**Background**

We build servo amplifiers for packaging and woodworking machines and sell each one with its motor. We need an 850 W, 200 V AC servo motor for horizontal axes. A maker of small electric motors will build it under contract. It is a middle-priced product: cost counts, but a field failure costs us more.

**Goals**

- 5.39 N m continuous at 1,500 rpm, 13.8 N m peak and 3,000 rpm at most, in 40 °C air, without a fan.
- Our amplifier supplies three phases at 200 V, up to 8 A continuous and 19 A peak.
- Smooth low-speed running: cogging at most 2 % of rated torque.
- Absolute position to 20 bits a turn, with turns counted through power cuts. The amplifier supplies 5 V and 3.6 V backup.
- Shaft loads of 490 N across and 98 N along, at the tip, for 20,000 hours at rated speed.
- The position sensor can be replaced without disturbing winding or bearings.

**Constraints**

- Machine interface: 130 mm square flange, pilot 110 h7 by 6 mm, four 9 mm holes on a 145 mm circle. Shaft 19 h6 by 40 mm, tip 58 mm from the mounting face, 5 x 5 x 25 mm key, M5 thread in the end.
- Around the shaft, the machine leaves a space 60 mm across and 15 mm deep ahead of the face.
- Cables: four-pin size 18 power connector on top, ten-pin signal connector.
- At most 155 mm behind the face and 6.5 kg. Without cable plugs, the motor fits a 145 mm square; only the power connector and its seat may stand out, to 115 mm above the axis.
- IP67. Bare live parts at least 2.4 mm from earthed metal.
- 20,000 motors a year. Dedicated tooling is acceptable. Final assembly is by hand, with no soldering on that line; side benches may solder.

# The design

**What the shaft load does to the bearings**

The 490 N load acts 58 mm ahead of the mounting face. I put the front bearing as far forward as the seal allows, with its centre 6.5 mm behind the face, and the rear one 91.5 mm further back. The front bearing then carries 490 × (91.5 + 64.5) / 91.5 = 835 N and the rear one 345 N.

The 19 mm shaft end steps up to 24 mm for the seal and 25 mm for the front journal, so each ring slides over the step before it. That makes the front bearing a 6205. With 203 N along the shaft, its equivalent load is 0.56 × 835 + 2 × 203 = 874 N. A catalogue rating of about 14 kN then gives (14,000 / 874)³ million turns, or some 45,000 hours at 1,500 rpm. A 6204, rated about 13 kN, is enough behind for 345 N.

The front bearing is fixed, between a shoulder and a keeper plate outside, and a collar and a circlip inside. The rear one slides and is pushed forward by a 105 N wave washer. That barely exceeds the 98 N axial load, but the keeper also clamps the front bearing, so an inward push doesn't lift it off its shoulder. An outward pull puts 203 N on the shoulder.

**A short winding**

A distributed winding has coil ends that cross over one another and stand about 25 mm from the core. Mine stand within 10 mm, because each tooth has its own coil. The motor ends 137 mm behind the face; 15 mm more at each end would make 167 mm, past the limit of 155.

I choose twelve teeth and ten poles. A one-piece core would leave slot openings of 2.3 mm at the bore, too tight for a winding needle carrying 0.95 mm wire. So the core is twelve separate segments, each wound in the open and then welded into a ring. Each has 80 stamped sheets of 0.5 mm electrical steel, 40 mm in all.

The coils have 37 turns, four in series a phase. I estimate 0.85 N m an ampere, still to be tested. Rated torque then needs about 6.9 A with losses, and the peak 17 A. At 3,000 rpm the back voltage is 0.85 × 314 / √3 = 154 V. With 48 turns it would reach 200 V and leave the amplifier nothing to drive with.

Aramid-faced paper lines the slots under moulded PPS bobbin halves. Both withstand the winding's heat, and PPS also survives the soldering beside it.

**A rotor that doesn't cog**

Twelve teeth and ten poles cog 60 times a turn, every 6°. Two rows of magnets, 3° apart, cancel the main part of that. One stamped sheet serves both rows: its poles stand 1.5° off the locating tongue, and the second stack is turned over.

The neodymium magnets are bonded on. At 3,000 rpm each 9.3 g magnet pulls outward with 0.0093 × 0.038 × 314² = 35 N, or 0.08 MPa, which a bond good for several MPa carries easily; an aramid wrap holds them if it fails. The running gap over the wrap is 0.7 mm before the frame squeezes the core, and slightly less after. Brass rings close the stack and take balancing putty.

**Holding the core and shedding heat**

At rated current the copper gives off about 3 × 6.9² × 0.6 Ω = 86 W, and there is no fan. The core therefore needs close contact with the frame. Glue would add a layer that insulates, so the frame is shrunk on, 0.2 mm tight.

At 180 °C the 118 mm bore opens by 0.43 mm, enough to drop over the ring. At 100 °C about 0.09 mm of grip is left, or 0.03 mm at the loosest fit, which at a friction of 0.1 still holds some 70 N m, five times the peak. At the tightest fit, 0.23 mm, the hoop stress between the rails is 70,000 × 0.23 / 118 = 136 MPa, against a yield of 170.

A single bell casting for frame and rear end would save a joint, but die-cast A380 has little stretch for this fit, and its draft would have to be bored away. I use a sawn 6063-T6 extrusion between two die-cast ends. Its rails give the metal for the M6 threads. Shrinking widens both registers, so they are finish-turned afterwards, true to the stator's bore.

**Castings and joints**

Front flange, rear bracket and encoder cover are A380 die castings. At 20,000 a year the dies pay, and draft, ribs and cored holes are part of the shape. Only holes, seats, registers, and mounting and sealing faces are machined.

Four M6 screws hold each end of the frame. At 4 N m each clamps with about 3.3 kN, while the peak torque asks only 13.8 / 0.068 = 203 N at their radius. At the front their heads sit in pockets, 1.3 mm below the mounting face.

**Keeping water out**

Screws and dowels lie outside the 119 mm O-rings at both frame joints, so their holes need no sealing. The 1.5 mm cord lies in 1.15 mm grooves, a squeeze of 23 %. The receptacles sit on 2 mm nitrile gaskets in 1.6 mm recesses. The 24 x 40 x 7 shaft seal sits in a nose that reaches 12 mm ahead of the face and can be changed from outside. A small port in the encoder cover serves for a leak test of every motor. Air reaches the winding's space from there only past the rear bearing's own seals, so the test needs time.

**The position sensor**

A bare code disc on the shaft would depend on the sliding rear bearing for its centring. I buy a 20-bit optical unit with its own bearings and a turn counter. A flat and a central M4 fix it to the shaft. Its spring coupling takes 0.5 mm along and 0.1 mm across. It sits behind its own cover with four M3 screws.

**Power without soldering on the line**

Loose leads from winding to receptacle would have to be soldered with the bracket half closed. Instead, a ring-shaped board joins the coil ends and carries a socket. The rear bracket is wired on a side bench: three 1.5 mm² leads run from the receptacle down a hollow pedestal to a keyed plug, which meets the socket as the bracket closes. The earth lead has its own screw in the bracket. A seven-core harness with a plug serves the encoder.

**Assembly and service**

1. Wind the segments, weld the ring, shrink on the frame, solder the board, varnish, and finish the registers.
2. Clamp the front bearing in the flange. Build and balance the rotor, and press it into that bearing.
3. Guide rotor and flange into the stator. The 80.6 mm rotor passes the 82 mm bore, but the magnets pull hard, so a guide is needed.
4. Close the wired bracket, clamp the encoder, plug in and close the cover, and store the encoder's angle to the poles.
5. Press in the shaft seal, test for leaks and plug the port.

A new encoder needs only the cover off, and its angle stored again.

**Check against the brief**

- Torque, speed and amplifier current: not shown. 6.9 and 17 A are estimates, against 8 and 19 A; a field calculation must confirm them, then a test.
- Continuous torque in 40 °C air: to be tested. It depends on the machine's plate as a heat sink, since the bracket's fins are shallow. The buyer has yet to give the plate's size for a heat calculation.
- Cogging: to be tested against 0.11 N m, after the same field calculation.
- Position: met, 20 bits with a turn counter on the backup supply.
- Shaft loads: met. Bending at the 19 mm shoulder is 490 × 40 / 673 = 29 MPa; tripled for the sharp corner it is 87, and C45 endures about 250.
- 20,000 hours: met for bearing fatigue, at 45,000; grease life is to be worked out from the bearing temperature and tested, and will decide.
- Encoder replacement: met.
- Machine and cable interfaces: met. The nose is 12 mm long and 48 mm across, in a space of 15 and 60.
- Size: met, 137 mm behind the face, 130.3 mm square over the casting's parting bead, power connector to 104 mm. The limits are 155, 145 and 115.
- Mass: met, about 5.5 kg estimated, of 6.5.
- IP67: to be tested.
- Live parts: met, 2.8 mm at the soldered coil ends, where 2.4 is asked.
- No soldering on the final line: met.
- Cost: not costed; quotes are needed before release.

Weak spots still open:

- The 4 mm hole for the pin that clocks the core raises the frame's hoop stress about threefold at its edge. The metal yields there, so before release the hole must go and the shrinking fixture clock the core. Any frames made with it need a crack check. The hole also relies on sealant.
- The rear bearing slides in bare aluminium, with only an O-ring against creep. If an endurance run shows wear, the seat needs a steel sleeve.
- There is no temperature sensor; the amplifier must work out the winding's heat from its current. I have to ask the buyer whether it can; if not, the winding needs a sensor.
- The encoder connector faces sideways, so its cable plug needs room beside the motor.

design.py (build123d, millimetres) builds the pieces and their assembly, and ends with product, the parts list, where each made piece names the folder of its shop programs. Part 1 of 2:

FILE: design.py
"""AC servo motor: 130 mm flange, 850 W, 200 V, 12 slots and 10 poles, optical encoder.

In the pieces z runs along the shaft from the mounting face, and y points to the power receptacle.
"""
import functools
import math

from build123d import *


# Castings and fits
STOCK = 0.5  # on cast faces that are machined
DRAFT, CORE_DRAFT = 1, 2.5
CAST_R, EDGE_R = 1.5, 0.8
LEAD_IN = 0.5
SPIGOT_PLAY = 0.04  # H7/g7
PITCH = {2.5: 0.45, 3: 0.5, 4: 0.7, 5: 0.8, 6: 1}
CLEARANCE = {2.5: 2.9, 3: 3.4, 4: 4.5, 6: 6.6}
DRILL_POINT = 140
CORD, CORD_ROOM, CORD_DEPTH = 1.5, 2, 1.15  # O-rings and their recesses
GASKET_T, GASKET_GAP, GASKET_PLAY = 2, 1.6, 0.4  # free, depth of the recess, and room across it

# Stator frame
FRAME_FRONT, FRAME_REAR = -18.5, -65
FRAME_R = 63
FRAME_BORE, FRAME_SHOULDER_D, FRAME_SHOULDER_T = 118, 112, 2  # the core's seat, and the shoulder that it stops on
REGISTER_STOCK = 0.25  # the shrink fit widens both registers, so they are finish-turned after it, true to the stator's bore
FRONT_REGISTER, REAR_REGISTER = 118.5, 116  # a bore for the flange, and a spigot for the bracket
SPIGOT_L, REGISTER_LEADS = 3.7, (0.4, 0.3)  # lead-ins of spigot and bore, which leave 3 engaged
RELIEF_D, RELIEF_L = 114, 1.5  # in the rear spigot's mouth, for its air gap to the soldered coil ends
JOINT_O_RING = 119  # lies in a groove in each casting's joint face
RAIL_Y, RAIL_W, RAIL_BLEND = 32.5, 11, 6
FLUTES, FLUTE_PITCH, FLUTE_R = 4, 2.2, 0.6
RAIL_FIN, RAIL_GROOVE_DEPTH = 1.5, 6
BOLT_X, BOLT_Y, BOLT_TAP = 59.5, 33, 16.5
DOWEL_AT, DOWEL_D, DOWEL_L, DOWEL_OUT = (-55, -33), 3, 8, 2.5
DOWEL_HOLE, DOWEL_HOLE_DEPTH = 3.4, 3  # in the castings, with room for the dowels' outward move as the frame is shrunk on
STATOR_PIN_D, STATOR_PIN_L, STATOR_PIN_Z = 4, 5, -30  # clocks the core as it enters; under the nameplate

# Front flange: 130 frame size, pilot 110 h7, four holes 9 on PCD 145
FLANGE, FLANGE_T, FLANGE_CORNER = 130, 12, 22.5
FLANGE_PARTING, PARTING_BEAD = -8, (0.15, 0.4)
PILOT_D, PILOT_H, PILOT_WALL = 109.98, 6, 4.5
MOUNT_PCD, MOUNT_HOLE = 145, 9
POCKET_W = 13
CORING = [(-62, -15, 1.5), (-62, -43, 2), (-39.5, -43, 1.5), (-50.5, -30), (-56.5, -15, 1.5)]  # in the mounting face
SIDE_CORING = [(-62, 23.5, 1.5), (-62, -11.5, 1.2), (-58, -11.5, 1.2), (-58, 8), (-53, 23.5, 1.5)]
CORING_PINS, CORING_PIN_D = [(-59.5, 44.5), (-48, 39)], 5.5
WEB_FRONT, WEB_REAR = -0.5, -4.5
NOSE_R, NOSE_Z = 24, 12
FRONT_HUB_R, FRONT_HUB_TOP = 30, 5.5
RIB_W, OUTER_RIB_H, INNER_RIB_H = 3.5, 4, 5.5
SPIGOT_BORE_R = 57
SPIGOT_R = (FRONT_REGISTER - SPIGOT_PLAY) / 2

# Bearings (bore, outside, width, inner ring's outside), seal and keeper
FRONT_BEARING, FRONT_BEARING_Z = (25, 52, 15, 33.6), -14  # 6205, fixed
REAR_BEARING, REAR_BEARING_Z = (20, 47, 14, 28.6), -105  # 6204, sliding
BEARING_TIGHT, BEARING_PLAY, BALL_D, BALLS = 0.012, 0.02, 8, 9
FRONT_SHOULDER = FRONT_BEARING_Z + FRONT_BEARING[2]
FRONT_HUB_END = FRONT_BEARING_Z + 0.15  # the keeper nips even an outer ring that is 0.12 under its width
SEAL_D, SEAL_OD, SEAL_W = 24, 40, 7
SEAL_FLOOR, SEAL_LEDGE_T, SEAL_LEDGE_R = NOSE_Z - SEAL_W - 0.3, 1.5, 18  # the press sleeve and the opened circlip pass the ledge
KEEPER_W, KEEPER_CORNER, KEEPER_BORE, KEEPER_T = 63, 7, 46, 4
KEEPER_SCREW_R, KEEPER_BOSS, KEEPER_BOSS_TOP, KEEPER_TAP, KEEPER_SINK = 35, 10, 1.5, 9, 9
CREEP_RING_Z, CREEP_RING_DEPTH = REAR_BEARING_Z + 4, 1.25  # an O-ring keeps the sliding outer ring from creeping in its seat
WAVE_OD, WAVE_ID, WAVE_T, WAVE_H = 46.6, 39.2, 0.6, 2.2
WAVE_BITE = 0.2
CLIP_GROOVE, CLIP_SLOT, CLIP_T = 23.9, 1.3, 1.2  # DIN 471, 25 x 1.2
CLIP_B, CLIP_LUG, CLIP_LUG_W, CLIP_GAP, CLIP_HOLE = 3, 4.4, 4, 4.2, 2

# Rear bracket
LIP_REAR, LUG_REAR, BRACKET_REAR = -69.5, -75.5, -97
LIP_FLAT = 46
LUG_HOLE = 7  # ISO 273 coarse for M6
BOWL_R = (60.5, 59)  # at the lip and at the back
FIN_TIP_R, FIN_W = (62.9, 62.4), (3, 1.6)
FINS, FIN_PITCH, FIRST_FIN = 11, 6, -36
BRACKET_WALL, BOWL_BORE_R = 3, (REAR_REGISTER / 2 - 0.4, 56)
PEDESTAL_Z, PEDESTAL_W, PEDESTAL_CORNER = -84, 35, 3
PEDESTAL_FOOT, PEDESTAL_TOP = 61.5, 82
WELL_W, WELL_CORNER, WELL_FLOOR, LEAD_HOLE = 26.5, 8.5, 60.5, 18.5
SEAT_R, SEAT_Z = 41.5, -110.5
EAR_X, EAR_Y, EAR_RAMP_Y, EAR_SCREW = 44.5, (13.5, 27.5), 9, (-41, -24)
SEAT_SPIGOT_L, SEAT_PILOT_D = 3, 66
EAR_CORING, EAR_CORING_R = (-32.5, -18.5), 4.5
REAR_HUB_R, REAR_HUB_END, SHAFT_HOLE = 27.5, -90, 15
REAR_FLOOR = REAR_BEARING_Z - WAVE_H
EARTH_AT, EARTH_Z, EARTH_BOSS, EARTH_TAP, EARTH_WAY = (35, 30), -84, 9, 8, 120
M3_TAP, M3_BOSS = 8.5, 7.6

# Encoder cover
COVER_FLANGE_Z, COVER_END = -115, -137
COVER_R, COVER_EDGE = (38.5, 37.5), 3
COVER_WALL, COVER_BORE, COVER_PLAY = 2.5, 72, 0.2
PORT_W, PORT_TOP, PORT_END, PORT_Z = 11, 41, -132.5, -127.5  # leak-test port
SIGNAL_Z, SIGNAL_W, SIGNAL_PAD, SIGNAL_HOLE = -126, 21, 44, 12
SIGNAL_SCREWS, SIGNAL_TAP, SIGNAL_FLANGE_T, SIGNAL_RECESS = 15, 5, 2, 17
SIGNAL_BARREL, SIGNAL_H, SIGNAL_BACK = 16, 16, 5

# Power receptacle: MIL-DTL-5015 shell 18, insert 18-10, thread 1 1/8-18 UNEF
POWER_SCREWS, POWER_FLANGE_T, POWER_H = 27, 3, 22
POWER_THREAD, POWER_PITCH, POWER_TURNS, POWER_NECK = 28.6, 1.41, 9, 4.5
POWER_BORE, POWER_BACK, POWER_PIN_R, POWER_PIN_D, POWER_CUP = 24, 22, 4.5, 2.4, 10
POWER_RECESS, POWER_GASKET_CORNER = 32, 12  # the gasket passes inside the screws

# Blind-mating phase connector: the plug in the bracket meets the socket on the stator's board as the bracket closes
PHASE_Y, PHASE_PITCH, PHASE_PIN_D, PHASE_FLOAT = 40, 5.08, 1.6, 0.5
PHASE_SOCKET, PHASE_POCKET, PHASE_FUNNEL = (18, 11, 10.4), 5.5, 0.8
PHASE_PLUG, PHASE_BACK_T, PHASE_TOP, PHASE_EAR_T, PHASE_KEY = (14, 7, 9.5), 4.5, 48, 2, 1.5
PHASE_SCREW, PHASE_PEG, PHASE_PEG_D, PHASE_PEG_L = (0, 30.5), (0, 35.5), 2, 1.5

# Stator
SLOTS, SHEET_T, SHEETS = 12, 0.5, 80
CORE_REAR, CORE_L = FRAME_REAR + FRAME_SHOULDER_T, SHEETS * SHEET_T  # stacked to length within one sheet; 0.8 stays free before the flange's spigot
CORE_FRONT, CORE_MIDDLE = CORE_REAR + CORE_L, CORE_REAR + CORE_L / 2
STATOR_TIGHT = 0.2  # shrink fit: the welded ring is gauged to 0.03 either way; the frame goes on at 180 C, and at 100 C still grips by 0.09
STATOR_OD, STATOR_BORE = FRAME_BORE + STATOR_TIGHT, 82
RING_SQUEEZE = 0.06
BACK_GROOVE_W, BACK_GROOVE_X = STATOR_PIN_D + 0.4, 57.3  # for the winder's chuck and the stator pin
TOOTH_W, SHOE_W, SHOE_X, YOKE_X = 10, 19, 43, 52.5
JOINT_R, JOINT_BUMP = 56.7, 1  # bump and recess between segments
STATOR_LOCKS = [(47, 0), (54.5, 0)]
LOCK_D, LOCK_H, LOCK_TIGHT = 2, 0.3, 0.02  # half-sheared interlocks
LINER_T, LINER_GAP, LINER_L = 0.18, 0.03, (CORE_L - 0.5, CORE_L + 10)  # its length on the tooth, and along yoke and slot
LINER_SHOE_Y, LINER_NOTCH_Y = 10.5, 7
BOBBIN_WALL, BOBBIN_PLAY, BOBBIN_SADDLE, BOBBIN_H, BOBBIN_SKIRT = 1.4, LINER_T + 0.02, 1.6, 10, 16
BOBBIN_W = (22.4, 26.6)  # inner and outer cheek
PEG_X, PEG_D, PEG_POST, PEG_HEAD, PEG_HEAD_H, PEG_POINT = 52.9, 1.6, 3, 3.2, 0.7, (0.8, 0.8)
TERMINAL_AT, TERMINAL_D, TERMINAL_L, TERMINAL_FOOT = (52.7, 4.2), 1.2, 10, 3  # a pin for each end of the coil
TERMINAL_POST, TERMINAL_POST_H, TERMINAL_NOTCH, TERMINAL_TIGHT = 3.1, 6.5, 3.6, 0.01  # PPS bears little strain; the pin's knurled foot is pressed in hot
TURNS, WIRE_D, COIL_BUILD = 37, 0.95, (5.2, 7)
BOARD_T = 1.6
RING_BOARD_R, RING_BOARD_Z = (31, 55), CORE_REAR - BOBBIN_H - BOARD_T
TERMINAL_HOLE, PEG_HOLE, PHASE_HOLE = 1.5, 2, 1.9
LEAD_D, LEAD_BEND = 2.4, 8

# Rotor
POLES, STAGGER = 10, 3
ROTOR_R, ROTOR_BORE, ROTOR_TIGHT = 36.5, 30, 0.06
POLE_RIB_W, POLE_RIB_H = 1.1, 0.8
TONGUE_W, TONGUE_H = 5, 1.7
ROTOR_LOCK_R, ROTOR_LOCKS = 30, 5
MAGNET_T, MAGNET_CROWN, MAGNET_ARC, MAGNET_PLAY = 3.5, 18, 34, 0.4  # each row is shorter than its stack
MAGNET_L = CORE_L / 2 - MAGNET_PLAY
WRAP_T = 0.3
BALANCE_D, BALANCE_T, BALANCE_HOLE = 76, 3, 5

# Shaft: 19 h6 x 40, key DIN 6885 5 x 5 x 25, M5 in its end
SHAFT_D, SHAFT_TIP, SHAFT_L, SHAFT_TAP = 19, 58, 40, 12
KEY_W, KEY_L, KEY_DEPTH, KEY_Z = 5, 25, 3, 43.5
SHAFT_UNDER, KEY_TIGHT = 0.006, 0.03  # h6 and P9
COLLAR_D, WAIST_D, NECK_D, STUB_D = 33, 26, 14, 9
JOURNAL_FRONT, CORE_SEAT_END, NECK_END, STUB_END, STUB_TAP = 4.2, CORE_REAR - BALANCE_T - 1, -113, -120, 9
STUB_PLAY, STUB_FLAT, STUB_FLAT_Z = 0.02, 4, NECK_END - 0.5
GROOVE_W, GROOVE_FLOOR, GROOVE_ENDS = TONGUE_W + 0.1, ROTOR_BORE / 2 - TONGUE_H - 0.2, (CORE_FRONT - 0.1, CORE_SEAT_END)

# Encoder: a pre-aligned unit with its own bearings, on a spring coupling that takes 0.5 along the shaft and 0.1 across
ENCODER_D, ENCODER_L, ENCODER_NOSE_D, ENCODER_NOSE_L = 44, 19.5, 36, 8
HUB_D, HUB_L, HUB_PLAY, HUB_ACCESS = 14, 12, 0.6, 9
COUPLING_T, COUPLING_W, COUPLING_LEG, COUPLING_FOOT = 0.3, 18, 24.5, 32
ENCODER_SCREW_R, ENCODER_ANGLES = 29, (0, 190)  # uneven, so that it goes on one way only
SOCKET_R, SOCKET_ANGLE, SOCKET_Z, SOCKET, PLUG = 25, 135, -13, (6, 11, 8), (5.7, 9, 3)
PLUG_IN, PLUG_TIGHT, HARNESS_D, HARNESS_R = 3.2, 0.04, 2.6, 29

LABEL_W, LABEL_L, LABEL_T = 40, 32, 0.15
SPRING_WASHER = {3: (5.6, 3.1, 1), 4: (7, 4.1, 1.2), 6: (9.9, 6.1, 1.6)}  # DIN 7980: outside, bore, thickness
SAFETY_WASHER = (10, 6.4, 0.7)
KNURLS, KNURL_R, KNURL_DEPTH = 30, 1.5, 0.06  # on an M6 head
BONDED_SEAL = (7.5, 5, 3.6)  # outside, bore of the steel, bore of the lip
BONDED_T, BONDED_LIP, BONDED_SEAT_D = 1, 0.15, 8
LUG_D, LUG_T, LUG_L, LUG_BARREL = 8, 0.8, 12, 3.4  # earth terminal

# Limits from the nominal diameter (ISO 286), and zones of position
PILOT_LIMITS, SHAFT_LIMITS = (-0.035, 0), (-0.013, 0)  # h7 and h6
SPIGOT_LIMITS, JOURNAL_LIMITS = (-0.047, -0.012), (0.002, 0.015)  # g7 and k6
FRONT_SEAT_LIMITS, REAR_SEAT_LIMITS = (0, 0.03), (0.009, 0.034)  # H7, and G7 for the ring that slides
ROTOR_BORE_LIMITS = (-0.035, 0.035)  # as punched
PILOT_POSITION, CORE_POSITION, SHAFT_POSITION, DOWEL_POSITION = 0.04, 0.04, 0.02, 0.1

# Turned contours (radius, z), each from the free end toward the chuck
FRONT_SEAT_R = (FRONT_BEARING[1] + BEARING_PLAY) / 2
REAR_SEAT_R = (REAR_BEARING[1] + BEARING_PLAY) / 2
SEAT_SPIGOT_R = (COVER_BORE - COVER_PLAY) / 2
PAST_RAILS, PAST_CORNERS, PAST_EARS = 77, 84, 53


def spigot(r, end, root, out, lead=LEAD_IN):
    """Lead-in, diameter and shoulder face of a spigot."""
    way = math.copysign(lead, root - end)
    return [(r - 2 * lead, end - way), (r, end + way), (r, root), (out, root)]


def recess(start, face, r, floor, lead=LEAD_IN):
    """End face from the radius start inward, lead-in and bore."""
    way = math.copysign(1, floor - face)
    return [(start, face - 1.5 * way), (start, face), (r + lead, face), (r, face + lead * way), (r, floor)]


def sealed_bore(start, face, r, floor):
    """End face, O-ring recess and bore."""
    ledge = face + math.copysign(CORD_DEPTH, floor - face)
    return recess(start, face, r + CORD_ROOM, ledge, 0.2) + recess(r + CORD_ROOM, ledge, r, floor, 0.3)[2:]


FLANGE_SPIGOT_CUT = spigot(SPIGOT_R, FRAME_FRONT - SPIGOT_L, FRAME_FRONT, PAST_RAILS, REGISTER_LEADS[0])
FLANGE_END_CUT = [(SPIGOT_R + 1, FRAME_FRONT - SPIGOT_L - 1), (SPIGOT_R + 1, FRAME_FRONT - SPIGOT_L), (SPIGOT_BORE_R - 1, FRAME_FRONT - SPIGOT_L)]
FLANGE_BEARING_CUT = recess(KEEPER_SCREW_R + 7, FRONT_HUB_END, FRONT_SEAT_R, FRONT_SHOULDER) + [
    (KEEPER_BORE / 2, FRONT_SHOULDER), (SEAL_OD / 2, SEAL_FLOOR - SEAL_LEDGE_T),
    (SEAL_LEDGE_R, SEAL_FLOOR - SEAL_LEDGE_T), (SEAL_LEDGE_R, SEAL_FLOOR + 1.5), (SEAL_LEDGE_R - 1.5, SEAL_FLOOR + 1.5)]
FLANGE_PILOT_CUT = [(PILOT_D / 2 - 7, PILOT_H + 1.5), (PILOT_D / 2 - 7, PILOT_H), (PILOT_D / 2 - LEAD_IN, PILOT_H),
                    *spigot(PILOT_D / 2, PILOT_H, 0, PAST_CORNERS)[1:]]
FLANGE_SEAL_CUT = [(SEAL_OD / 2 + 0.8, NOSE_Z + 1), (SEAL_OD / 2, NOSE_Z - 1), (SEAL_OD / 2, SEAL_FLOOR), (SEAL_LEDGE_R - 1, SEAL_FLOOR)]
FRAME_FRONT_CUT = recess(PAST_RAILS, FRAME_FRONT, FRONT_REGISTER / 2, FRAME_FRONT - SPIGOT_L, REGISTER_LEADS[1]) + [
    (FRAME_BORE / 2, CORE_FRONT), (FRAME_BORE / 2, CORE_REAR), (FRAME_SHOULDER_D / 2 - 1, CORE_REAR)]
FRAME_REAR_CUT = spigot((REAR_REGISTER - SPIGOT_PLAY) / 2, FRAME_REAR - SPIGOT_L, FRAME_REAR, PAST_RAILS, REGISTER_LEADS[0])
BRACKET_REGISTER_CUT = recess(PAST_RAILS, FRAME_REAR, REAR_REGISTER / 2, FRAME_REAR - SPIGOT_L - 0.3, REGISTER_LEADS[1]) + [
    (BOWL_BORE_R[1], FRAME_REAR - SPIGOT_L - 0.3)]
BRACKET_BEARING_CUT = recess(PHASE_Y, REAR_HUB_END, REAR_SEAT_R, REAR_FLOOR) + [(SHAFT_HOLE / 2 + 3, REAR_FLOOR)]
BRACKET_SEAT_CUT = spigot(SEAT_SPIGOT_R, SEAT_Z - SEAT_SPIGOT_L, SEAT_Z, PAST_EARS)
BRACKET_DECK_CUT = [(SEAT_PILOT_D / 2 + 2 * LEAD_IN, SEAT_Z - SEAT_SPIGOT_L - LEAD_IN), (SEAT_PILOT_D / 2, SEAT_Z - SEAT_SPIGOT_L + LEAD_IN),
                    (SEAT_PILOT_D / 2, SEAT_Z), (SHAFT_HOLE / 2, SEAT_Z), (SHAFT_HOLE / 2, REAR_FLOOR + 1), (SHAFT_HOLE / 2 - 1, REAR_FLOOR + 1)]
COVER_CUT = sealed_bore(PAST_EARS, SEAT_Z, COVER_BORE / 2, SEAT_Z - SEAT_SPIGOT_L - 0.5) + [(COVER_BORE / 2 - 1.5, SEAT_Z - SEAT_SPIGOT_L - 2)]

# Shaft steps (diameter, free end, shoulder, lead-in), from each end to the collar
SHAFT_FRONT = [(SHAFT_D - SHAFT_UNDER, SHAFT_TIP, SHAFT_TIP - SHAFT_L, 1), (SEAL_D, SHAFT_TIP - SHAFT_L, JOURNAL_FRONT, 1),
               (FRONT_BEARING[0] + BEARING_TIGHT, JOURNAL_FRONT, FRONT_BEARING_Z, (FRONT_BEARING[0] + BEARING_TIGHT - SEAL_D) / 2),
               (COLLAR_D, FRONT_BEARING_Z, CORE_FRONT + BALANCE_T, 0.5)]
SHAFT_REAR = [(STUB_D - STUB_PLAY, STUB_END, NECK_END, 0.5), (NECK_D, NECK_END, REAR_BEARING_Z - 0.5, 0.3),
              (REAR_BEARING[0] + BEARING_TIGHT, REAR_BEARING_Z - 0.5, REAR_BEARING_Z + REAR_BEARING[2], 0.5),
              (WAIST_D, REAR_BEARING_Z + REAR_BEARING[2], CORE_SEAT_END, 0.3),
              (ROTOR_BORE + ROTOR_TIGHT, CORE_SEAT_END, CORE_FRONT + BALANCE_T, 0.8)]
HUB_DEPTH = NECK_END - STUB_END + 0.5


def polar(r, angle):
    return r * math.cos(math.radians(angle)), r * math.sin(math.radians(angle))


def four(x, y):
    """A place and its three repeats at quarter turns."""
    return [(x, y), (-y, x), (-x, -y), (y, -x)]


# Hole patterns and the faces that carry the receptacles
BOLTS = four(-BOLT_X, BOLT_Y)
MOUNT_HOLES = four(*polar(MOUNT_PCD / 2, 45))
KEEPER_SCREWS = four(*polar(KEEPER_SCREW_R, 45))
EAR_SCREWS = four(*EAR_SCREW)
ENCODER_SCREWS = [polar(ENCODER_SCREW_R, a) for a in ENCODER_ANGLES]
POWER_HOLES = four(POWER_SCREWS / 2, POWER_SCREWS / 2)
POWER_PINS = four(POWER_PIN_R, 0)  # A, B, C for the phases, D for earth
SIGNAL_HOLES = four(SIGNAL_SCREWS / 2, SIGNAL_SCREWS / 2)
TOOTH_ANGLES = [360 / SLOTS * k for k in range(SLOTS)]
TERMINALS = [(TERMINAL_AT[0], side * TERMINAL_AT[1]) for side in (1, -1)]
TERMINAL_R, TERMINAL_ANGLE = math.hypot(*TERMINAL_AT), math.degrees(math.atan2(TERMINAL_AT[1], TERMINAL_AT[0]))
PHASE_PADS = [(k * PHASE_PITCH, PHASE_Y) for k in (1, 0, -1)]  # U, V, W
ROTOR_LOCK_PLACES = [polar(ROTOR_LOCK_R, 360 / ROTOR_LOCKS * k) for k in range(ROTOR_LOCKS)]
BALANCE_HOLES = [polar(ROTOR_LOCK_R, 360 / POLES * k) for k in range(POLES)]
POWER_FACE = Pos(0, PEDESTAL_TOP, PEDESTAL_Z) * Rot(-90, 0, 0)
SIGNAL_FACE = Pos(SIGNAL_PAD, 0, SIGNAL_Z) * Rot(0, 90, 0)
PORT_FACE = Pos(0, PORT_TOP, PORT_Z) * Rot(-90, 0, 0)
POWER_FLOOR, SIGNAL_FLOOR = (face * Pos(0, 0, -GASKET_GAP) for face in (POWER_FACE, SIGNAL_FACE))
STATOR_PIN_SEAT = Pos(BACK_GROOVE_X + 0.3, 0, STATOR_PIN_Z) * Rot(0, 90, 0)
KEY_SEAT = Pos(KEY_DEPTH - SHAFT_D / 2, 0, KEY_Z) * Rot(0, -90, 0)
PLUG_SEAT = Rot(0, 0, SOCKET_ANGLE) * Pos(SOCKET_R, SOCKET[0] / 2 - PLUG_IN, SOCKET_Z) * Rot(0, 90, 0) * Rot(0, 0, -90)
BACKWARD = Rot(180, 0, 0)
STANDING = (Align.CENTER, Align.CENTER, Align.MIN)
HANGING = (Align.CENTER, Align.CENTER, Align.MAX)


def lean(length, angle=CORE_DRAFT):
    """What a drafted wall loses over its length."""
    return abs(length) * math.tan(math.radians(angle))


def outline(points, plane=Plane.XY):
    """A closed sketch through (u, v) or (u, v, corner radius)."""
    corners = [p[:2] for p in points]
    if sum(a[0] * b[1] - a[1] * b[0] for a, b in zip(corners, corners[1:] + corners[:1])) < 0:
        corners.reverse()
    with BuildSketch(plane) as shape:
        Polygon(*corners, align=None)
        for u, v, radius in (p for p in points if len(p) == 3):
            fillet(shape.vertices().sort_by_distance((u, v, 0))[0], radius)
    return shape.sketch


def half_section(points):
    """Half a section through the axis, to revolve."""
    return outline(points, Plane.XZ)


def chips(contour):
    """The section that a lathe tool clears along a contour."""
    return half_section(contour + [(contour[-1][0], contour[0][1])])


def drafted(shape, height, angle, edge=0):
    """A prism that narrows from a level sketch toward -z, where its edge may be rounded."""
    with BuildPart() as prism:
        extrude(shape, amount=height, taper=angle)
        if edge:
            fillet(prism.edges().group_by(Axis.Z)[-1], edge)
        mirror(about=Plane.XY.offset(shape.vertices()[0].Z), mode=Mode.REPLACE)
    return prism.part


def drill_depth(size, depth):
    """Depth of a blind tapped hole, to the drill's tip."""
    return depth + 3 * PITCH[size] + lean((size - PITCH[size]) / 2, 90 - DRILL_POINT / 2)


def tapped_hole(size, depth):
    core = (size - PITCH[size]) / 2
    with BuildPart() as hole:
        revolve(half_section([(0, 0), (size / 2, 0), (size / 2, -depth), (core, -depth), (core, -depth - 3 * PITCH[size]),
                         (0, -drill_depth(size, depth))]), Axis.Z)
    return hole.part


def ring_groove(inner, outer, start, end):
    """The section of a groove, to revolve."""
    return half_section([(inner, start), (outer, start), (outer, end), (inner, end)])


def housing_outline(z):
    """The round body with its eight rails, shared by flange, frame and bracket."""
    with BuildSketch(Plane.XY.offset(z)) as shape:
        Circle(FRAME_R)
        with GridLocations(0, 2 * RAIL_Y, 1, 2):
            Rectangle(FLANGE, RAIL_W)
        with GridLocations(2 * RAIL_Y, 0, 2, 1):
            Rectangle(RAIL_W, FLANGE)
        roots = [v for v in shape.vertices() if math.hypot(v.X, v.Y) < FRAME_R + 0.1]
        fillet([v for v in roots if min(abs(v.X), abs(v.Y)) > RAIL_Y], RAIL_BLEND)
        roots = [v for v in shape.vertices() if math.hypot(v.X, v.Y) < FRAME_R + 0.1]
        fillet([v for v in roots if 1 < min(abs(v.X), abs(v.Y)) < RAIL_Y], CAST_R)
        fillet([v for v in shape.vertices() if max(abs(v.X), abs(v.Y)) > FLANGE / 2 - 0.1], 0.6)
    return shape.sketch


def seat_outline(z):
    """The encoder seat with its four screw ears, shared by bracket and cover."""
    ramp_x = math.sqrt(SEAT_R**2 - EAR_RAMP_Y**2)
    ear = outline([(-20, -EAR_RAMP_Y), (0.2 - ramp_x, -EAR_RAMP_Y), (-EAR_X, -EAR_Y[0], 2), (-EAR_X, -EAR_Y[1], 2.5), (-20, -EAR_Y[1])])
    with BuildSketch(Plane.XY.offset(z)) as shape:
        Circle(SEAT_R)
        with PolarLocations(0, 4):
            add(ear)
    return shape.sketch


# ---------------------------------------------------------------- housing

@functools.cache
def flange_casting():
    spigot_end, hub_end, pilot_r = FRAME_FRONT - SPIGOT_L - STOCK, FRONT_HUB_END - STOCK, PILOT_D / 2 + STOCK
    ledge = SEAL_FLOOR - SEAL_LEDGE_T - STOCK
    with BuildPart() as casting:
        # plate and collar, drafted from the parting line
        with BuildSketch(Plane.XY.offset(FLANGE_PARTING)) as plate:
            RectangleRounded(FLANGE, FLANGE, FLANGE_CORNER)
        extrude(amount=STOCK - FLANGE_PARTING, taper=1.5 * DRAFT)
        add(drafted(plate.sketch, FLANGE_T + FLANGE_PARTING, DRAFT, EDGE_R))
        add(drafted(housing_outline(FLANGE_PARTING), FLANGE_PARTING - FRAME_FRONT + STOCK, DRAFT))
        # the bead that the die's parting leaves round the rim
        with BuildSketch(Plane.XY.offset(FLANGE_PARTING)):
            RectangleRounded(FLANGE + 2 * PARTING_BEAD[0], FLANGE + 2 * PARTING_BEAD[0], FLANGE_CORNER + PARTING_BEAD[0])
        extrude(amount=-PARTING_BEAD[1])
        # nose, pilot, the blend behind the plate, and spigot
        revolve(half_section([(0, NOSE_Z), (NOSE_R + 1, NOSE_Z), (NOSE_R + 1, PILOT_H + STOCK), (pilot_r - 0.1, PILOT_H + STOCK), 
                         (pilot_r + 0.1, STOCK - 0.1, 0.8), (pilot_r + 2, STOCK - 0.1), (FRAME_R + 1.6, 0.1 - FLANGE_T), (FRAME_R - 0.1, 0.1 - FLANGE_T, CAST_R), (FRAME_R - 0.3, -FLANGE_T - 3),
                         (SPIGOT_R + 2, FRAME_FRONT - 0.4), (SPIGOT_R + STOCK + 0.1, FRAME_FRONT - 0.4, 0.8), (SPIGOT_R + STOCK - 0.1, spigot_end), (0, spigot_end)]), Axis.Z)
        # recess in the pilot, and room for the coil ends
        revolve(half_section([(NOSE_R - 0.4, NOSE_Z + 1), (NOSE_R, FRONT_HUB_TOP, CAST_R), (FRONT_HUB_R - 0.7, FRONT_HUB_TOP, CAST_R),
                         (FRONT_HUB_R - 0.3, WEB_FRONT, 1), (pilot_r - PILOT_WALL - 0.8, WEB_FRONT, CAST_R),
                         (pilot_r - PILOT_WALL, NOSE_Z + 1)]), Axis.Z, mode=Mode.SUBTRACT)
        revolve(half_section([(0, hub_end), (FRONT_HUB_R, hub_end), (FRONT_HUB_R + 0.5, WEB_REAR, CAST_R), (SPIGOT_BORE_R - 0.7, WEB_REAR, CAST_R),
                         (SPIGOT_BORE_R, spigot_end), (0, spigot_end)]), Axis.Z, mode=Mode.SUBTRACT)
        # ribs on both sides of the web, and bosses for the keeper's screws
        with BuildSketch(Plane.XY.offset(WEB_FRONT - 1)):
            with PolarLocations((FRONT_HUB_R + pilot_r - PILOT_WALL) / 2, 4):
                Rectangle(pilot_r - FRONT_HUB_R, RIB_W)
        extrude(amount=OUTER_RIB_H + 1, taper=CORE_DRAFT)
        with BuildSketch(Plane.XY.offset(WEB_REAR + 1), mode=Mode.PRIVATE) as ribs:
            with PolarLocations((FRONT_HUB_R + SPIGOT_BORE_R) / 2, 8):
                Rectangle(SPIGOT_BORE_R - FRONT_HUB_R + 2, RIB_W)
        add(drafted(ribs.sketch, INNER_RIB_H + 1, CORE_DRAFT))
        with BuildSketch(Plane.XY.offset(WEB_REAR + 1), mode=Mode.PRIVATE) as bosses:
            with PolarLocations(KEEPER_SCREW_R - 4, 4, start_angle=45):
                SlotCenterToCenter(8, KEEPER_BOSS)
        add(drafted(bosses.sketch, WEB_REAR + 1 - hub_end, CORE_DRAFT))
        extrude(bosses.sketch, amount=KEEPER_BOSS_TOP - WEB_REAR - 1, taper=3 * CORE_DRAFT)
        # cored seats of seal and bearing
        revolve(half_section([(0, NOSE_Z), (SEAL_OD / 2 - 0.4, NOSE_Z), (SEAL_OD / 2 - 0.8, SEAL_FLOOR + STOCK, 0.8), (SEAL_LEDGE_R - 0.4, SEAL_FLOOR + STOCK),
                         (SEAL_LEDGE_R - 0.6, SEAL_FLOOR - 1), (SEAL_LEDGE_R - 0.4, ledge), (SEAL_OD / 2, ledge), (KEEPER_BORE / 2, FRONT_SHOULDER - STOCK),
                         (FRONT_SEAT_R - 0.9, FRONT_SHOULDER - STOCK, 0.8), (FRONT_SEAT_R - 0.3, hub_end), (0, hub_end)]), Axis.Z, mode=Mode.SUBTRACT)
        # pockets for the frame screws, open to the rim, and coring between them
        with BuildSketch(Plane.XY.offset(STOCK), mode=Mode.PRIVATE) as pockets:
            with PolarLocations(0, 4):
                add(outline(CORING))
                add(outline(SIDE_CORING))
                with Locations((-BOLT_X - 5, BOLT_Y)):
                    SlotCenterToCenter(10, POCKET_W)
        add(drafted(pockets.sketch, STOCK - FLANGE_PARTING, CORE_DRAFT), mode=Mode.SUBTRACT)
        with Locations(*[(x, y, STOCK) for pin in CORING_PINS for x, y in four(*pin)]):
            Cone(CORING_PIN_D / 2 - 0.5, CORING_PIN_D / 2, STOCK - FLANGE_PARTING, align=HANGING, mode=Mode.SUBTRACT)
        # cored holes
        with Locations(*[(x, y, FRAME_FRONT - STOCK) for x, y in four(*DOWEL_AT)]):
            Cone(DOWEL_HOLE / 2 - 0.15, DOWEL_HOLE / 2 - 0.45, 2 * DOWEL_HOLE_DEPTH, align=STANDING, mode=Mode.SUBTRACT)
        with Locations(*[(x, y, FLANGE_PARTING) for x, y in MOUNT_HOLES]):
            Cone(MOUNT_HOLE / 2 - 0.8, MOUNT_HOLE / 2 - 0.3, STOCK - FLANGE_PARTING, align=STANDING, mode=Mode.SUBTRACT)
            Cone(MOUNT_HOLE / 2 - 0.5, MOUNT_HOLE / 2 - 0.8, FLANGE_T + FLANGE_PARTING, align=HANGING, mode=Mode.SUBTRACT)
        with Locations(*[(x, y, FLANGE_PARTING) for x, y in BOLTS]):
            Cone(CLEARANCE[6] / 2 - 0.25, CLEARANCE[6] / 2 - 0.8, FLANGE_PARTING - FRAME_FRONT + STOCK, align=HANGING, mode=Mode.SUBTRACT)
        with Locations(*[(x, y, hub_end) for x, y in KEEPER_SCREWS]):
            Cone(1.55, 1.25, 6, align=STANDING, mode=Mode.SUBTRACT)
    return casting.part


def make_front_flange():
    with BuildPart() as flange:
        add(flange_casting())
        for contour in (FLANGE_END_CUT, FLANGE_SPIGOT_CUT, FLANGE_BEARING_CUT, FLANGE_PILOT_CUT, FLANGE_SEAL_CUT):
            revolve(chips(contour), Axis.Z, mode=Mode.SUBTRACT)
        revolve(ring_groove(JOINT_O_RING / 2, JOINT_O_RING / 2 + CORD_ROOM, FRAME_FRONT, FRAME_FRONT + CORD_DEPTH), Axis.Z, mode=Mode.SUBTRACT)
        with Locations(*[(x, y, -FLANGE_T) for x, y in MOUNT_HOLES]):
            Hole(MOUNT_HOLE / 2)
            Cone(MOUNT_HOLE / 2 + LEAD_IN, MOUNT_HOLE / 2, LEAD_IN, align=STANDING, mode=Mode.SUBTRACT)
        with Locations(*BOLTS):
            Hole(CLEARANCE[6] / 2)
        with Locations(*[Pos(x, y, FRONT_HUB_END) * BACKWARD for x, y in KEEPER_SCREWS]):  # blind, so that they need no seal
            add(tapped_hole(4, KEEPER_TAP), mode=Mode.SUBTRACT)
        with Locations((*DOWEL_AT, FRAME_FRONT)):
            Cylinder(DOWEL_HOLE / 2, DOWEL_HOLE_DEPTH, align=STANDING, mode=Mode.SUBTRACT)
    return flange.part


def frame_profile(z=0):
    """The extrusion: on each side a fluted screw rail and a rail of three fins."""
    groove = (RAIL_W - 3 * RAIL_FIN) / 2
    with BuildSketch(Plane.XY.offset(z)) as profile:
        add(housing_outline(0))
        with PolarLocations(0, 4):
            with Locations((-FLANGE / 2 - 0.1, RAIL_Y)):
                with GridLocations(0, FLUTE_PITCH, 1, FLUTES):
                    Circle(FLUTE_R, mode=Mode.SUBTRACT)
            with Locations((-FLANGE / 2, -RAIL_Y)):
                with GridLocations(0, groove + RAIL_FIN, 1, 2):
                    RectangleRounded(2 * RAIL_GROOVE_DEPTH, groove, 1, mode=Mode.SUBTRACT)
        Circle(FRAME_SHOULDER_D / 2, mode=Mode.SUBTRACT)
    return profile.sketch


def make_stator_frame():
    with BuildPart() as frame:
        extrude(frame_profile(FRAME_REAR - SPIGOT_L), amount=FRAME_FRONT - FRAME_REAR + SPIGOT_L)
        for contour in (FRAME_FRONT_CUT, FRAME_REAR_CUT):
            revolve(chips(contour), Axis.Z, mode=Mode.SUBTRACT)
        with Locations((0, 0, FRAME_REAR - SPIGOT_L)):
            Cylinder(RELIEF_D / 2, RELIEF_L, align=STANDING, mode=Mode.SUBTRACT)
        for z, facing in ((FRAME_FRONT, Rot()), (FRAME_REAR, BACKWARD)):
            with Locations(*[Pos(x, y, z) * facing for x, y in BOLTS]):
                add(tapped_hole(6, BOLT_TAP), mode=Mode.SUBTRACT)
            with Locations(Pos(*DOWEL_AT, z) * facing):
                Cylinder(DOWEL_D / 2, DOWEL_L - DOWEL_OUT, align=HANGING, mode=Mode.SUBTRACT)
                Cylinder(DOWEL_D / 2 - 0.1, DOWEL_L - 1, align=HANGING, mode=Mode.SUBTRACT)
        with Locations(STATOR_PIN_SEAT):
            Cylinder(STATOR_PIN_D / 2, 2 * STATOR_PIN_L, align=STANDING, mode=Mode.SUBTRACT)
    return frame.part


def lead_well():
    """The hollow of the pedestal, formed by a slide."""
    floor = WELL_FLOOR - PEDESTAL_TOP - STOCK
    with BuildPart() as well:
        with BuildSketch():
            RectangleRounded(WELL_W, WELL_W, WELL_CORNER)
        extrude(amount=floor, taper=1.5)
        fillet(well.edges().group_by(Axis.Z)[0], 1)
        with Locations((0, 0, floor)):
            Cone(LEAD_HOLE / 2 - lean(10), LEAD_HOLE / 2, 10, align=HANGING)
    return POWER_FACE * Pos(0, 0, STOCK) * well.part


def bowl_room():
    """The inside of the rear bracket, as a half section."""
    back, deck = BRACKET_REAR + BRACKET_WALL, SEAT_Z + BRACKET_WALL
    return half_section([(0, FRAME_REAR + STOCK), (BOWL_BORE_R[0], FRAME_REAR + STOCK), (BOWL_BORE_R[1], back, CAST_R),
                    (SEAT_R - BRACKET_WALL, back, CAST_R), (SEAT_R - BRACKET_WALL - 0.6, deck, CAST_R), (0, deck)])


@functools.cache
def bracket_casting():
    deck, seat_end, half = SEAT_Z + BRACKET_WALL, SEAT_Z - SEAT_SPIGOT_L, PEDESTAL_W / 2
    with BuildPart() as casting:
        # tapered cooling fins, square to each side, with their tips on a cone
        with BuildPart(mode=Mode.PRIVATE) as fins:
            with BuildSketch(Plane.YZ.offset(-FLANGE / 2)):
                with Locations(*[(FIRST_FIN + k * FIN_PITCH, 0) for k in range(FINS)]):
                    Polygon((-FIN_W[0] / 2, LIP_REAR), (-FIN_W[1] / 2, BRACKET_REAR), (FIN_W[1] / 2, BRACKET_REAR), (FIN_W[0] / 2, LIP_REAR), align=None)
            extrude(amount=FLANGE / 2 - SEAT_R)
            revolve(half_section([(0, LIP_REAR), (FIN_TIP_R[0], LIP_REAR), (FIN_TIP_R[1], BRACKET_REAR, 1), (0, BRACKET_REAR)]), Axis.Z, mode=Mode.INTERSECT)
        # bowl with the cover's spigot
        revolve(half_section([(0, LIP_REAR), (BOWL_R[0], LIP_REAR), (BOWL_R[1], BRACKET_REAR, CAST_R), (SEAT_SPIGOT_R + 1, BRACKET_REAR),
                         (SEAT_SPIGOT_R + 0.4, seat_end), (SEAT_PILOT_D / 2 - 0.4, seat_end), (SEAT_PILOT_D / 2 - 0.7, SEAT_Z - STOCK, 0.8),
                         (0, SEAT_Z - STOCK)]), Axis.Z)
        with PolarLocations(0, 4):
            add(fins.part)
        # lip, screw lugs and encoder seat
        extrude(housing_outline(LIP_REAR), amount=FRAME_REAR + STOCK - LIP_REAR, taper=DRAFT)
        with BuildSketch(Plane.XY.offset(LIP_REAR)):
            with PolarLocations(FLANGE / 2, 4):
                RectangleRounded(RAIL_W, LIP_FLAT, 1, align=(Align.MAX, Align.CENTER))
        extrude(amount=FRAME_REAR + STOCK - LIP_REAR, taper=DRAFT)
        with BuildSketch(Plane.XY.offset(LIP_REAR), mode=Mode.PRIVATE) as lugs:
            with PolarLocations(0, 4):
                with Locations((-FLANGE / 2, RAIL_Y)):
                    RectangleRounded(2 * RAIL_W, RAIL_W, 0.6, align=(Align.MIN, Align.CENTER))
        add(drafted(lugs.sketch, LIP_REAR - LUG_REAR, DRAFT, EDGE_R / 2))
        add(drafted(seat_outline(BRACKET_REAR), BRACKET_REAR - SEAT_Z + STOCK, DRAFT))
        # pedestal, which overhangs the back wall
        with BuildPart():
            narrow = half - lean(PEDESTAL_W, DRAFT)
            extrude(outline([(-half + 0.1, PEDESTAL_Z + half, 2.5), (half - 0.1, PEDESTAL_Z + half, 2.5), (half, LIP_REAR),
                             (narrow, PEDESTAL_Z - half, PEDESTAL_CORNER), (-narrow, PEDESTAL_Z - half, PEDESTAL_CORNER), (-half, LIP_REAR)],
                            Plane.XZ.offset(-PEDESTAL_TOP - STOCK)), amount=PEDESTAL_TOP + STOCK - SEAT_R - 10)
            extrude(outline([(SEAT_R, BRACKET_REAR + 2), (PEDESTAL_FOOT - 3, BRACKET_REAR + 2), (PEDESTAL_FOOT - 1.5, BRACKET_REAR - 3, 4),
                             (PEDESTAL_FOOT + 2, PEDESTAL_Z - half - 1), (SEAT_R, PEDESTAL_Z - half - 1)], Plane.YZ),
                    amount=PEDESTAL_W, both=True, mode=Mode.SUBTRACT)
        revolve(bowl_room(), Axis.Z, mode=Mode.SUBTRACT)
        add(lead_well(), mode=Mode.SUBTRACT)
        with Locations(*[(x, y, deck) for x, y in four(*EAR_CORING)]):
            Cone(EAR_CORING_R - 0.7, EAR_CORING_R, BRACKET_REAR - SEAT_Z + 1, align=STANDING, mode=Mode.SUBTRACT)
        # bearing hub with its ribs, and the bosses of encoder, phase plug and earth screw
        with BuildSketch(Plane.XY.offset(deck - 1)):
            with PolarLocations((REAR_HUB_R + SEAT_R - BRACKET_WALL) / 2, 6, start_angle=(ENCODER_ANGLES[1] - 180) / 2):
                Rectangle(SEAT_R - REAR_HUB_R, RIB_W)
            with Locations(*[Rot(0, 0, a) * Pos(ENCODER_SCREW_R - 1, 0) for a in ENCODER_ANGLES]):
                SlotCenterToCenter(2, M3_BOSS)
        extrude(amount=BRACKET_REAR - deck + 1, taper=CORE_DRAFT)
        with BuildSketch(Plane.XY.offset(deck - 1)):
            SlotCenterPoint(PHASE_SCREW, PHASE_PEG, M3_BOSS)
        extrude(amount=REAR_HUB_END + STOCK - deck + 1, taper=DRAFT)
        revolve(half_section([(0, deck), (REAR_HUB_R + 0.4, deck), (REAR_HUB_R - 0.3, REAR_HUB_END + STOCK), (0, REAR_HUB_END + STOCK)]), Axis.Z)
        with Locations((*EARTH_AT, EARTH_Z)):
            Cone(EARTH_BOSS / 2, EARTH_BOSS / 2 - 0.5, EARTH_Z - BRACKET_REAR - 1, align=HANGING)
            Cone(1.25, 1.55, 6, align=HANGING, mode=Mode.SUBTRACT)
        revolve(half_section([(0, REAR_HUB_END + STOCK), (REAR_SEAT_R - 0.3, REAR_HUB_END + STOCK), (REAR_SEAT_R - 0.9, REAR_FLOOR + STOCK, 0.8),
                         (WAVE_ID / 2 - 1, REAR_FLOOR + STOCK), (WAVE_ID / 2 - 2, deck - 0.3), (SHAFT_HOLE / 2 - 0.4, deck - 0.3),
                         (SHAFT_HOLE / 2 - 0.6, SEAT_Z + 1), (SHAFT_HOLE / 2 - 0.4, SEAT_Z - STOCK), (0, SEAT_Z - STOCK)]), Axis.Z, mode=Mode.SUBTRACT)
        # cored screw holes
        with Locations(*[(x, y, LIP_REAR) for x, y in BOLTS]):
            Cone(LUG_HOLE / 2 - 0.4, LUG_HOLE / 2 - 0.15, FRAME_REAR + STOCK - LIP_REAR, align=STANDING, mode=Mode.SUBTRACT)
            Cone(LUG_HOLE / 2 - 0.15, LUG_HOLE / 2 - 0.45, LIP_REAR - LUG_REAR, align=HANGING, mode=Mode.SUBTRACT)
    return casting.part


def make_rear_bracket():
    with BuildPart() as bracket:
        add(bracket_casting())
        for contour in (BRACKET_REGISTER_CUT, BRACKET_BEARING_CUT, BRACKET_SEAT_CUT, BRACKET_DECK_CUT):
            revolve(chips(contour), Axis.Z, mode=Mode.SUBTRACT)
        revolve(ring_groove(JOINT_O_RING / 2, JOINT_O_RING / 2 + CORD_ROOM, FRAME_REAR, FRAME_REAR - CORD_DEPTH), Axis.Z, mode=Mode.SUBTRACT)
        revolve(ring_groove(REAR_SEAT_R - 1, REAR_SEAT_R + CREEP_RING_DEPTH, CREEP_RING_Z - CORD_ROOM / 2, CREEP_RING_Z + CORD_ROOM / 2), Axis.Z, mode=Mode.SUBTRACT)
        with Locations(*[(x, y, FRAME_REAR) for x, y in BOLTS]):
            Hole(LUG_HOLE / 2, FRAME_REAR - LUG_REAR)
        with Locations(POWER_FACE):  # the receptacle is drawn down on the rim of the gasket's recess; both are cut in one holding
            Box(PEDESTAL_W + 2, PEDESTAL_W + 2, 2 * STOCK, align=STANDING, mode=Mode.SUBTRACT)
        with BuildSketch(Plane(POWER_FLOOR)):
            RectangleRounded(POWER_RECESS, POWER_RECESS, (POWER_RECESS - POWER_SCREWS) / 2)
        extrude(amount=GASKET_T, mode=Mode.SUBTRACT)
        with Locations(*[Pos(x, y, SEAT_Z) * BACKWARD for x, y in EAR_SCREWS + ENCODER_SCREWS], *[POWER_FLOOR * Pos(x, y) for x, y in POWER_HOLES],
                       Pos(*PHASE_SCREW, REAR_HUB_END)):
            add(tapped_hole(3, M3_TAP), mode=Mode.SUBTRACT)
        with Locations((*PHASE_PEG, REAR_HUB_END)):
            Cylinder(PHASE_PEG_D / 2 + 0.05, PHASE_PEG_L + 1, align=HANGING, mode=Mode.SUBTRACT)
        with Locations((*EARTH_AT, EARTH_Z)):
            add(tapped_hole(4, EARTH_TAP), mode=Mode.SUBTRACT)
        with Locations((*DOWEL_AT, FRAME_REAR)):
            Cylinder(DOWEL_HOLE / 2, DOWEL_HOLE_DEPTH, align=HANGING, mode=Mode.SUBTRACT)
    return bracket.part


def cover_room():
    """The inside of the encoder cover, as a half section."""
    floor = COVER_END + COVER_WALL
    return half_section([(0, SEAT_Z + STOCK), (COVER_BORE / 2 - 0.3, SEAT_Z + STOCK), (COVER_R[1] - COVER_WALL - 0.2, floor, CAST_R), (0, floor)])


def harness_hole():
    """The hole under the encoder receptacle, formed by a slide."""
    with BuildPart() as hole:
        with Locations(SIGNAL_FACE * Pos(0, 0, STOCK)):
            Cone(SIGNAL_HOLE / 2 - lean(SIGNAL_HOLE, 3), SIGNAL_HOLE / 2, SIGNAL_HOLE, align=HANGING)
    return hole.part


@functools.cache
def cover_casting():
    with BuildPart() as casting:
        add(drafted(seat_outline(SEAT_Z + STOCK), SEAT_Z + STOCK - COVER_FLANGE_Z, CORE_DRAFT, EDGE_R / 2))
        revolve(half_section([(0, COVER_FLANGE_Z), (COVER_R[0] + 1, COVER_FLANGE_Z + 0.1), (COVER_R[0], COVER_FLANGE_Z, EDGE_R),
                              (COVER_R[1], COVER_END, COVER_EDGE), (0, COVER_END)]), Axis.Z)
        # pad of the encoder receptacle
        half, end = SIGNAL_W / 2, SIGNAL_Z - SIGNAL_W / 2
        extrude(outline([(-half - 0.5, SEAT_Z + STOCK), (-half, end, 2), (half, end, 2), (half + 0.5, SEAT_Z + STOCK)],
                        Plane.YZ.offset(SIGNAL_PAD + STOCK)), amount=-half - 2 - STOCK)
        # pad of the leak-test port
        with BuildSketch(Plane.XY.offset(SEAT_Z + STOCK), mode=Mode.PRIVATE) as pad:
            with Locations((0, PORT_TOP + STOCK + 0.2)):
                RectangleRounded(PORT_W, PORT_W, 1, align=(Align.CENTER, Align.MAX))
        add(drafted(pad.sketch, SEAT_Z + STOCK - PORT_END, DRAFT))
        revolve(cover_room(), Axis.Z, mode=Mode.SUBTRACT)
        add(harness_hole(), mode=Mode.SUBTRACT)
    return casting.part


def make_encoder_cover():
    with BuildPart() as cover:
        add(cover_casting())
        revolve(chips(COVER_CUT), Axis.Z, mode=Mode.SUBTRACT)
        with Locations(*[(x, y, SEAT_Z) for x, y in EAR_SCREWS]):
            Hole(CLEARANCE[3] / 2, SEAT_Z - COVER_FLANGE_Z)
        with Locations(SIGNAL_FACE):  # the gasket's rim and recess are cut in one holding
            Box(2 * SIGNAL_W, SIGNAL_W + 2, 2 * STOCK, align=STANDING, mode=Mode.SUBTRACT)
        with Locations(*[SIGNAL_FACE * Pos(x, y) for x, y in SIGNAL_HOLES]):
            add(tapped_hole(2.5, SIGNAL_TAP), mode=Mode.SUBTRACT)
        with Locations(SIGNAL_FLOOR):
            Cylinder(SIGNAL_RECESS / 2, GASKET_T, align=STANDING, mode=Mode.SUBTRACT)
        with Locations(PORT_FACE):
            Hole(3 / 2, M3_TAP)
            Cylinder(BONDED_SEAT_D / 2, 2 * BONDED_T, align=STANDING, mode=Mode.SUBTRACT)
    return cover.part

def make_power_gasket():
    with BuildPart() as gasket:
        with BuildSketch():
            RectangleRounded(POWER_RECESS - GASKET_PLAY, POWER_RECESS - GASKET_PLAY, POWER_GASKET_CORNER)
        extrude(amount=GASKET_T)
        Hole(WELL_W / 2)
    return gasket.part


def make_signal_gasket():
    with BuildPart() as gasket:
        Cylinder((SIGNAL_RECESS - GASKET_PLAY) / 2, GASKET_T, align=STANDING)
        Hole(SIGNAL_HOLE / 2 + 0.25)
    return gasket.part


# ---------------------------------------------------------------- stator

def segment_outline():
    """One tooth with its share of the yoke; the tooth lies along x."""
    half, out = 180 / SLOTS, STATOR_OD / 2 + 1
    side = [(SHOE_X - 5, SHOE_W / 2), (SHOE_X - 1.5, SHOE_W / 2, 0.3), (SHOE_X, TOOTH_W / 2 + 1), (SHOE_X, TOOTH_W / 2),
            (YOKE_X, TOOTH_W / 2), (YOKE_X, lean(YOKE_X, half)), (out, lean(out, half))]
    with BuildSketch() as segment:
        add(outline(side + [(x, -y, *r) for x, y, *r in reversed(side)]))
        Circle(STATOR_OD / 2, mode=Mode.INTERSECT)
        Circle(STATOR_BORE / 2, mode=Mode.SUBTRACT)
        with Locations(polar(JOINT_R, half)):
            Circle(JOINT_BUMP - 0.05)
        with Locations(polar(JOINT_R, -half)):
            Circle(JOINT_BUMP, mode=Mode.SUBTRACT)
        with Locations((BACK_GROOVE_X, 0)):
            RectangleRounded(BACK_GROOVE_W, BACK_GROOVE_W, 0.3, align=(Align.MIN, Align.CENTER), mode=Mode.SUBTRACT)
    return segment.sketch


def lamination(shape, locks):
    with BuildPart() as sheet:
        extrude(shape, amount=SHEET_T)
        with Locations(*locks):
            Cylinder(LOCK_D / 2, LOCK_H, align=STANDING, mode=Mode.SUBTRACT)
        with Locations(*[(x, y, SHEET_T) for x, y in locks]):
            Cylinder((LOCK_D + LOCK_TIGHT) / 2, LOCK_H, align=STANDING)
    return sheet.part


def make_stator_lamination():
    return lamination(segment_outline(), STATOR_LOCKS)


def slot_side(x, off):
    """The y of a line that runs off from the middle of the slot."""
    return lean(x, 180 / SLOTS) - off / math.cos(math.pi / SLOTS)


def make_slot_liner():
    """Lines shoe, tooth and yoke under the bobbins. Its flap is folded over the wound coil, and parts it from the next phase."""
    end, faces = SHOE_X + LINER_T, []
    for t in (0, LINER_T):
        shoe, yoke, tooth, bend = SHOE_X + t, YOKE_X - t, TOOTH_W / 2 + t, 2 * LINER_T - t
        faces.append([(shoe, LINER_SHOE_Y), (shoe, tooth, bend), (yoke, tooth, bend), (yoke, slot_side(yoke, LINER_GAP + t), bend),
                      (end, slot_side(end, LINER_GAP + t))])
    with BuildPart() as liner:
        extrude(outline(faces[0] + faces[1][::-1]), amount=LINER_L[1] / 2, both=True)
        # at both ends, the part on tooth and shoe is notched for the bobbin's saddle
        with BuildSketch(Plane.XY.offset(LINER_L[0] / 2)):
            Polygon((SHOE_X - 1, 0), (YOKE_X + 1, 0), (YOKE_X + 1, LINER_NOTCH_Y), (end + 1, LINER_NOTCH_Y), (end + 1, LINER_SHOE_Y + LINER_T),
                    (SHOE_X - 1, LINER_SHOE_Y + LINER_T), align=None)
        notch = extrude(amount=LINER_L[1], mode=Mode.SUBTRACT)
        mirror(notch, about=Plane.XY, mode=Mode.SUBTRACT)
    return liner.part


@functools.cache
def bobbin_half():
    """Skirts below the core's end face at z = 0; saddle and cheeks above it."""
    inner, outer = BOBBIN_W[0] / 2, BOBBIN_W[1] / 2
    shoe, yoke, tooth = SHOE_X + BOBBIN_PLAY, YOKE_X - BOBBIN_PLAY, TOOTH_W / 2 + BOBBIN_PLAY
    near, far, flank = SHOE_X + BOBBIN_WALL, YOKE_X - BOBBIN_WALL, TOOTH_W / 2 + BOBBIN_WALL
    with BuildPart() as bobbin:
        skirt = outline([(shoe, tooth, 0.4), (yoke, tooth, 0.4), (yoke, outer), (far, outer), (far, flank), (near, flank), (near, inner), (shoe, inner)])
        add(drafted(skirt, BOBBIN_SKIRT, DRAFT / 2))
        mirror(about=Plane.XZ)
        extrude(outline([(-flank, 0), (flank, 0), (flank - 0.05, BOBBIN_SADDLE, BOBBIN_WALL), (0.05 - flank, BOBBIN_SADDLE, BOBBIN_WALL)],
                        Plane.YZ.offset(SHOE_X + BOBBIN_WALL / 2)), amount=far - SHOE_X)
        with BuildSketch():
            for x, width in zip((shoe, far), BOBBIN_W):
                with Locations((x, 0)):
                    Rectangle(BOBBIN_WALL - BOBBIN_PLAY, width, align=(Align.MIN, Align.CENTER))
        extrude(amount=BOBBIN_H, taper=DRAFT)
    return bobbin.part


def make_front_bobbin():
    with BuildPart() as bobbin:
        add(bobbin_half())
        with Locations(STATOR_LOCKS[0]):  # clears the last sheet's interlock
            Cone(LOCK_D / 2 + 0.4, LOCK_D / 2 + 0.3, LOCK_H + 0.1, align=STANDING, mode=Mode.SUBTRACT)
    return bobbin.part


def make_rear_bobbin(staked=True):
    """With posts for the two terminal pins, and a pointed peg that leads the connection board onto them and is heat-staked over it."""
    with BuildPart() as bobbin:
        add(bobbin_half())
        with BuildSketch(Plane.XY.offset(TERMINAL_POST_H)):  # notches for the wire
            with Locations(*TERMINALS):
                Rectangle(2 * TERMINAL_POST, TERMINAL_NOTCH)
        extrude(amount=BOBBIN_H, taper=-CORE_DRAFT, mode=Mode.SUBTRACT)
        with Locations(*TERMINALS):
            Cone(TERMINAL_POST / 2, TERMINAL_POST / 2 - lean(TERMINAL_POST_H, DRAFT), TERMINAL_POST_H, align=STANDING)
        with Locations(*[(x, y, TERMINAL_FOOT) for x, y in TERMINALS]):
            Cylinder((TERMINAL_D - TERMINAL_TIGHT) / 2, TERMINAL_L, align=STANDING, mode=Mode.SUBTRACT)
        with Locations((PEG_X, 0)):
            Cone(PEG_POST / 2, PEG_POST / 2 - lean(BOBBIN_H, DRAFT), BOBBIN_H, align=STANDING)
        with Locations((PEG_X, 0, BOBBIN_H)):
            Cylinder(PEG_D / 2, BOARD_T, align=STANDING)
        with Locations((PEG_X, 0, BOBBIN_H + BOARD_T)):
            if staked:
                Cylinder(PEG_HEAD / 2, PEG_HEAD_H, align=STANDING)
            else:
                shank = PEG_HEAD_H * (PEG_HEAD / PEG_D) ** 2 - PEG_POINT[1] / 2
                Cylinder(PEG_D / 2, shank, align=STANDING)
                with Locations((0, 0, shank)):
                    Cone(PEG_D / 2, PEG_POINT[0] / 2, PEG_POINT[1], align=STANDING)
    return bobbin.part


def make_coil():
    """Wound deeper toward the yoke; each end is wrapped twice round its terminal pin."""
    # the turns are drawn as one solid
    width, length = TOOTH_W + 2 * BOBBIN_WALL, CORE_L + 2 * BOBBIN_SADDLE
    with BuildPart() as coil:
        for x, build in zip((SHOE_X + BOBBIN_WALL, YOKE_X - BOBBIN_WALL), COIL_BUILD):
            with BuildSketch(Plane.YZ.offset(x)):
                RectangleRounded(width + 2 * build, length + 2 * build, BOBBIN_WALL + build)
        loft(ruled=True)
        with Locations(*[(x, y, -CORE_L / 2 - TERMINAL_POST_H - 0.1 - WIRE_D) for x, y in TERMINALS]):
            Cylinder(TERMINAL_D / 2 + WIRE_D, 2 * WIRE_D)
            Cylinder(WIRE_D / 2, TERMINAL_POST, rotation=(0, 90, 0), align=HANGING)
            Cylinder(TERMINAL_D / 2 + 0.02, 2 * WIRE_D, mode=Mode.SUBTRACT)
        with BuildSketch(Plane.YZ.offset(SHOE_X)):
            RectangleRounded(width, length, BOBBIN_WALL)
        extrude(amount=YOKE_X - SHOE_X, mode=Mode.SUBTRACT)
    return coil.part


def make_connection_board():
    with BuildPart() as board:
        with BuildSketch():
            Circle(RING_BOARD_R[1])
            Circle(RING_BOARD_R[0], mode=Mode.SUBTRACT)
            with PolarLocations(PEG_X, SLOTS):
                Circle(PEG_HOLE / 2, mode=Mode.SUBTRACT)
            with Locations(*[polar(TERMINAL_R, a + side * TERMINAL_ANGLE) for a in TOOTH_ANGLES for side in (1, -1)]):
                Circle(TERMINAL_HOLE / 2, mode=Mode.SUBTRACT)
            with Locations(*PHASE_PADS):
                Circle(PHASE_HOLE / 2, mode=Mode.SUBTRACT)
        extrude(amount=BOARD_T)
    return board.part


# ---------------------------------------------------------------- rotor

def shaft_contour(steps):
    """The outline (radius, z) of a row of shaft steps."""
    points = [p for d, end, root, lead in steps for p in ((d / 2 - lead, end), (d / 2, end + math.copysign(lead, root - end)), (d / 2, root))]
    # a lead-in as high as its step leaves no shoulder
    return points[:1] + [b for a, b in zip(points, points[1:]) if b[1] != a[1] or b[0] > a[0] + 0.01]
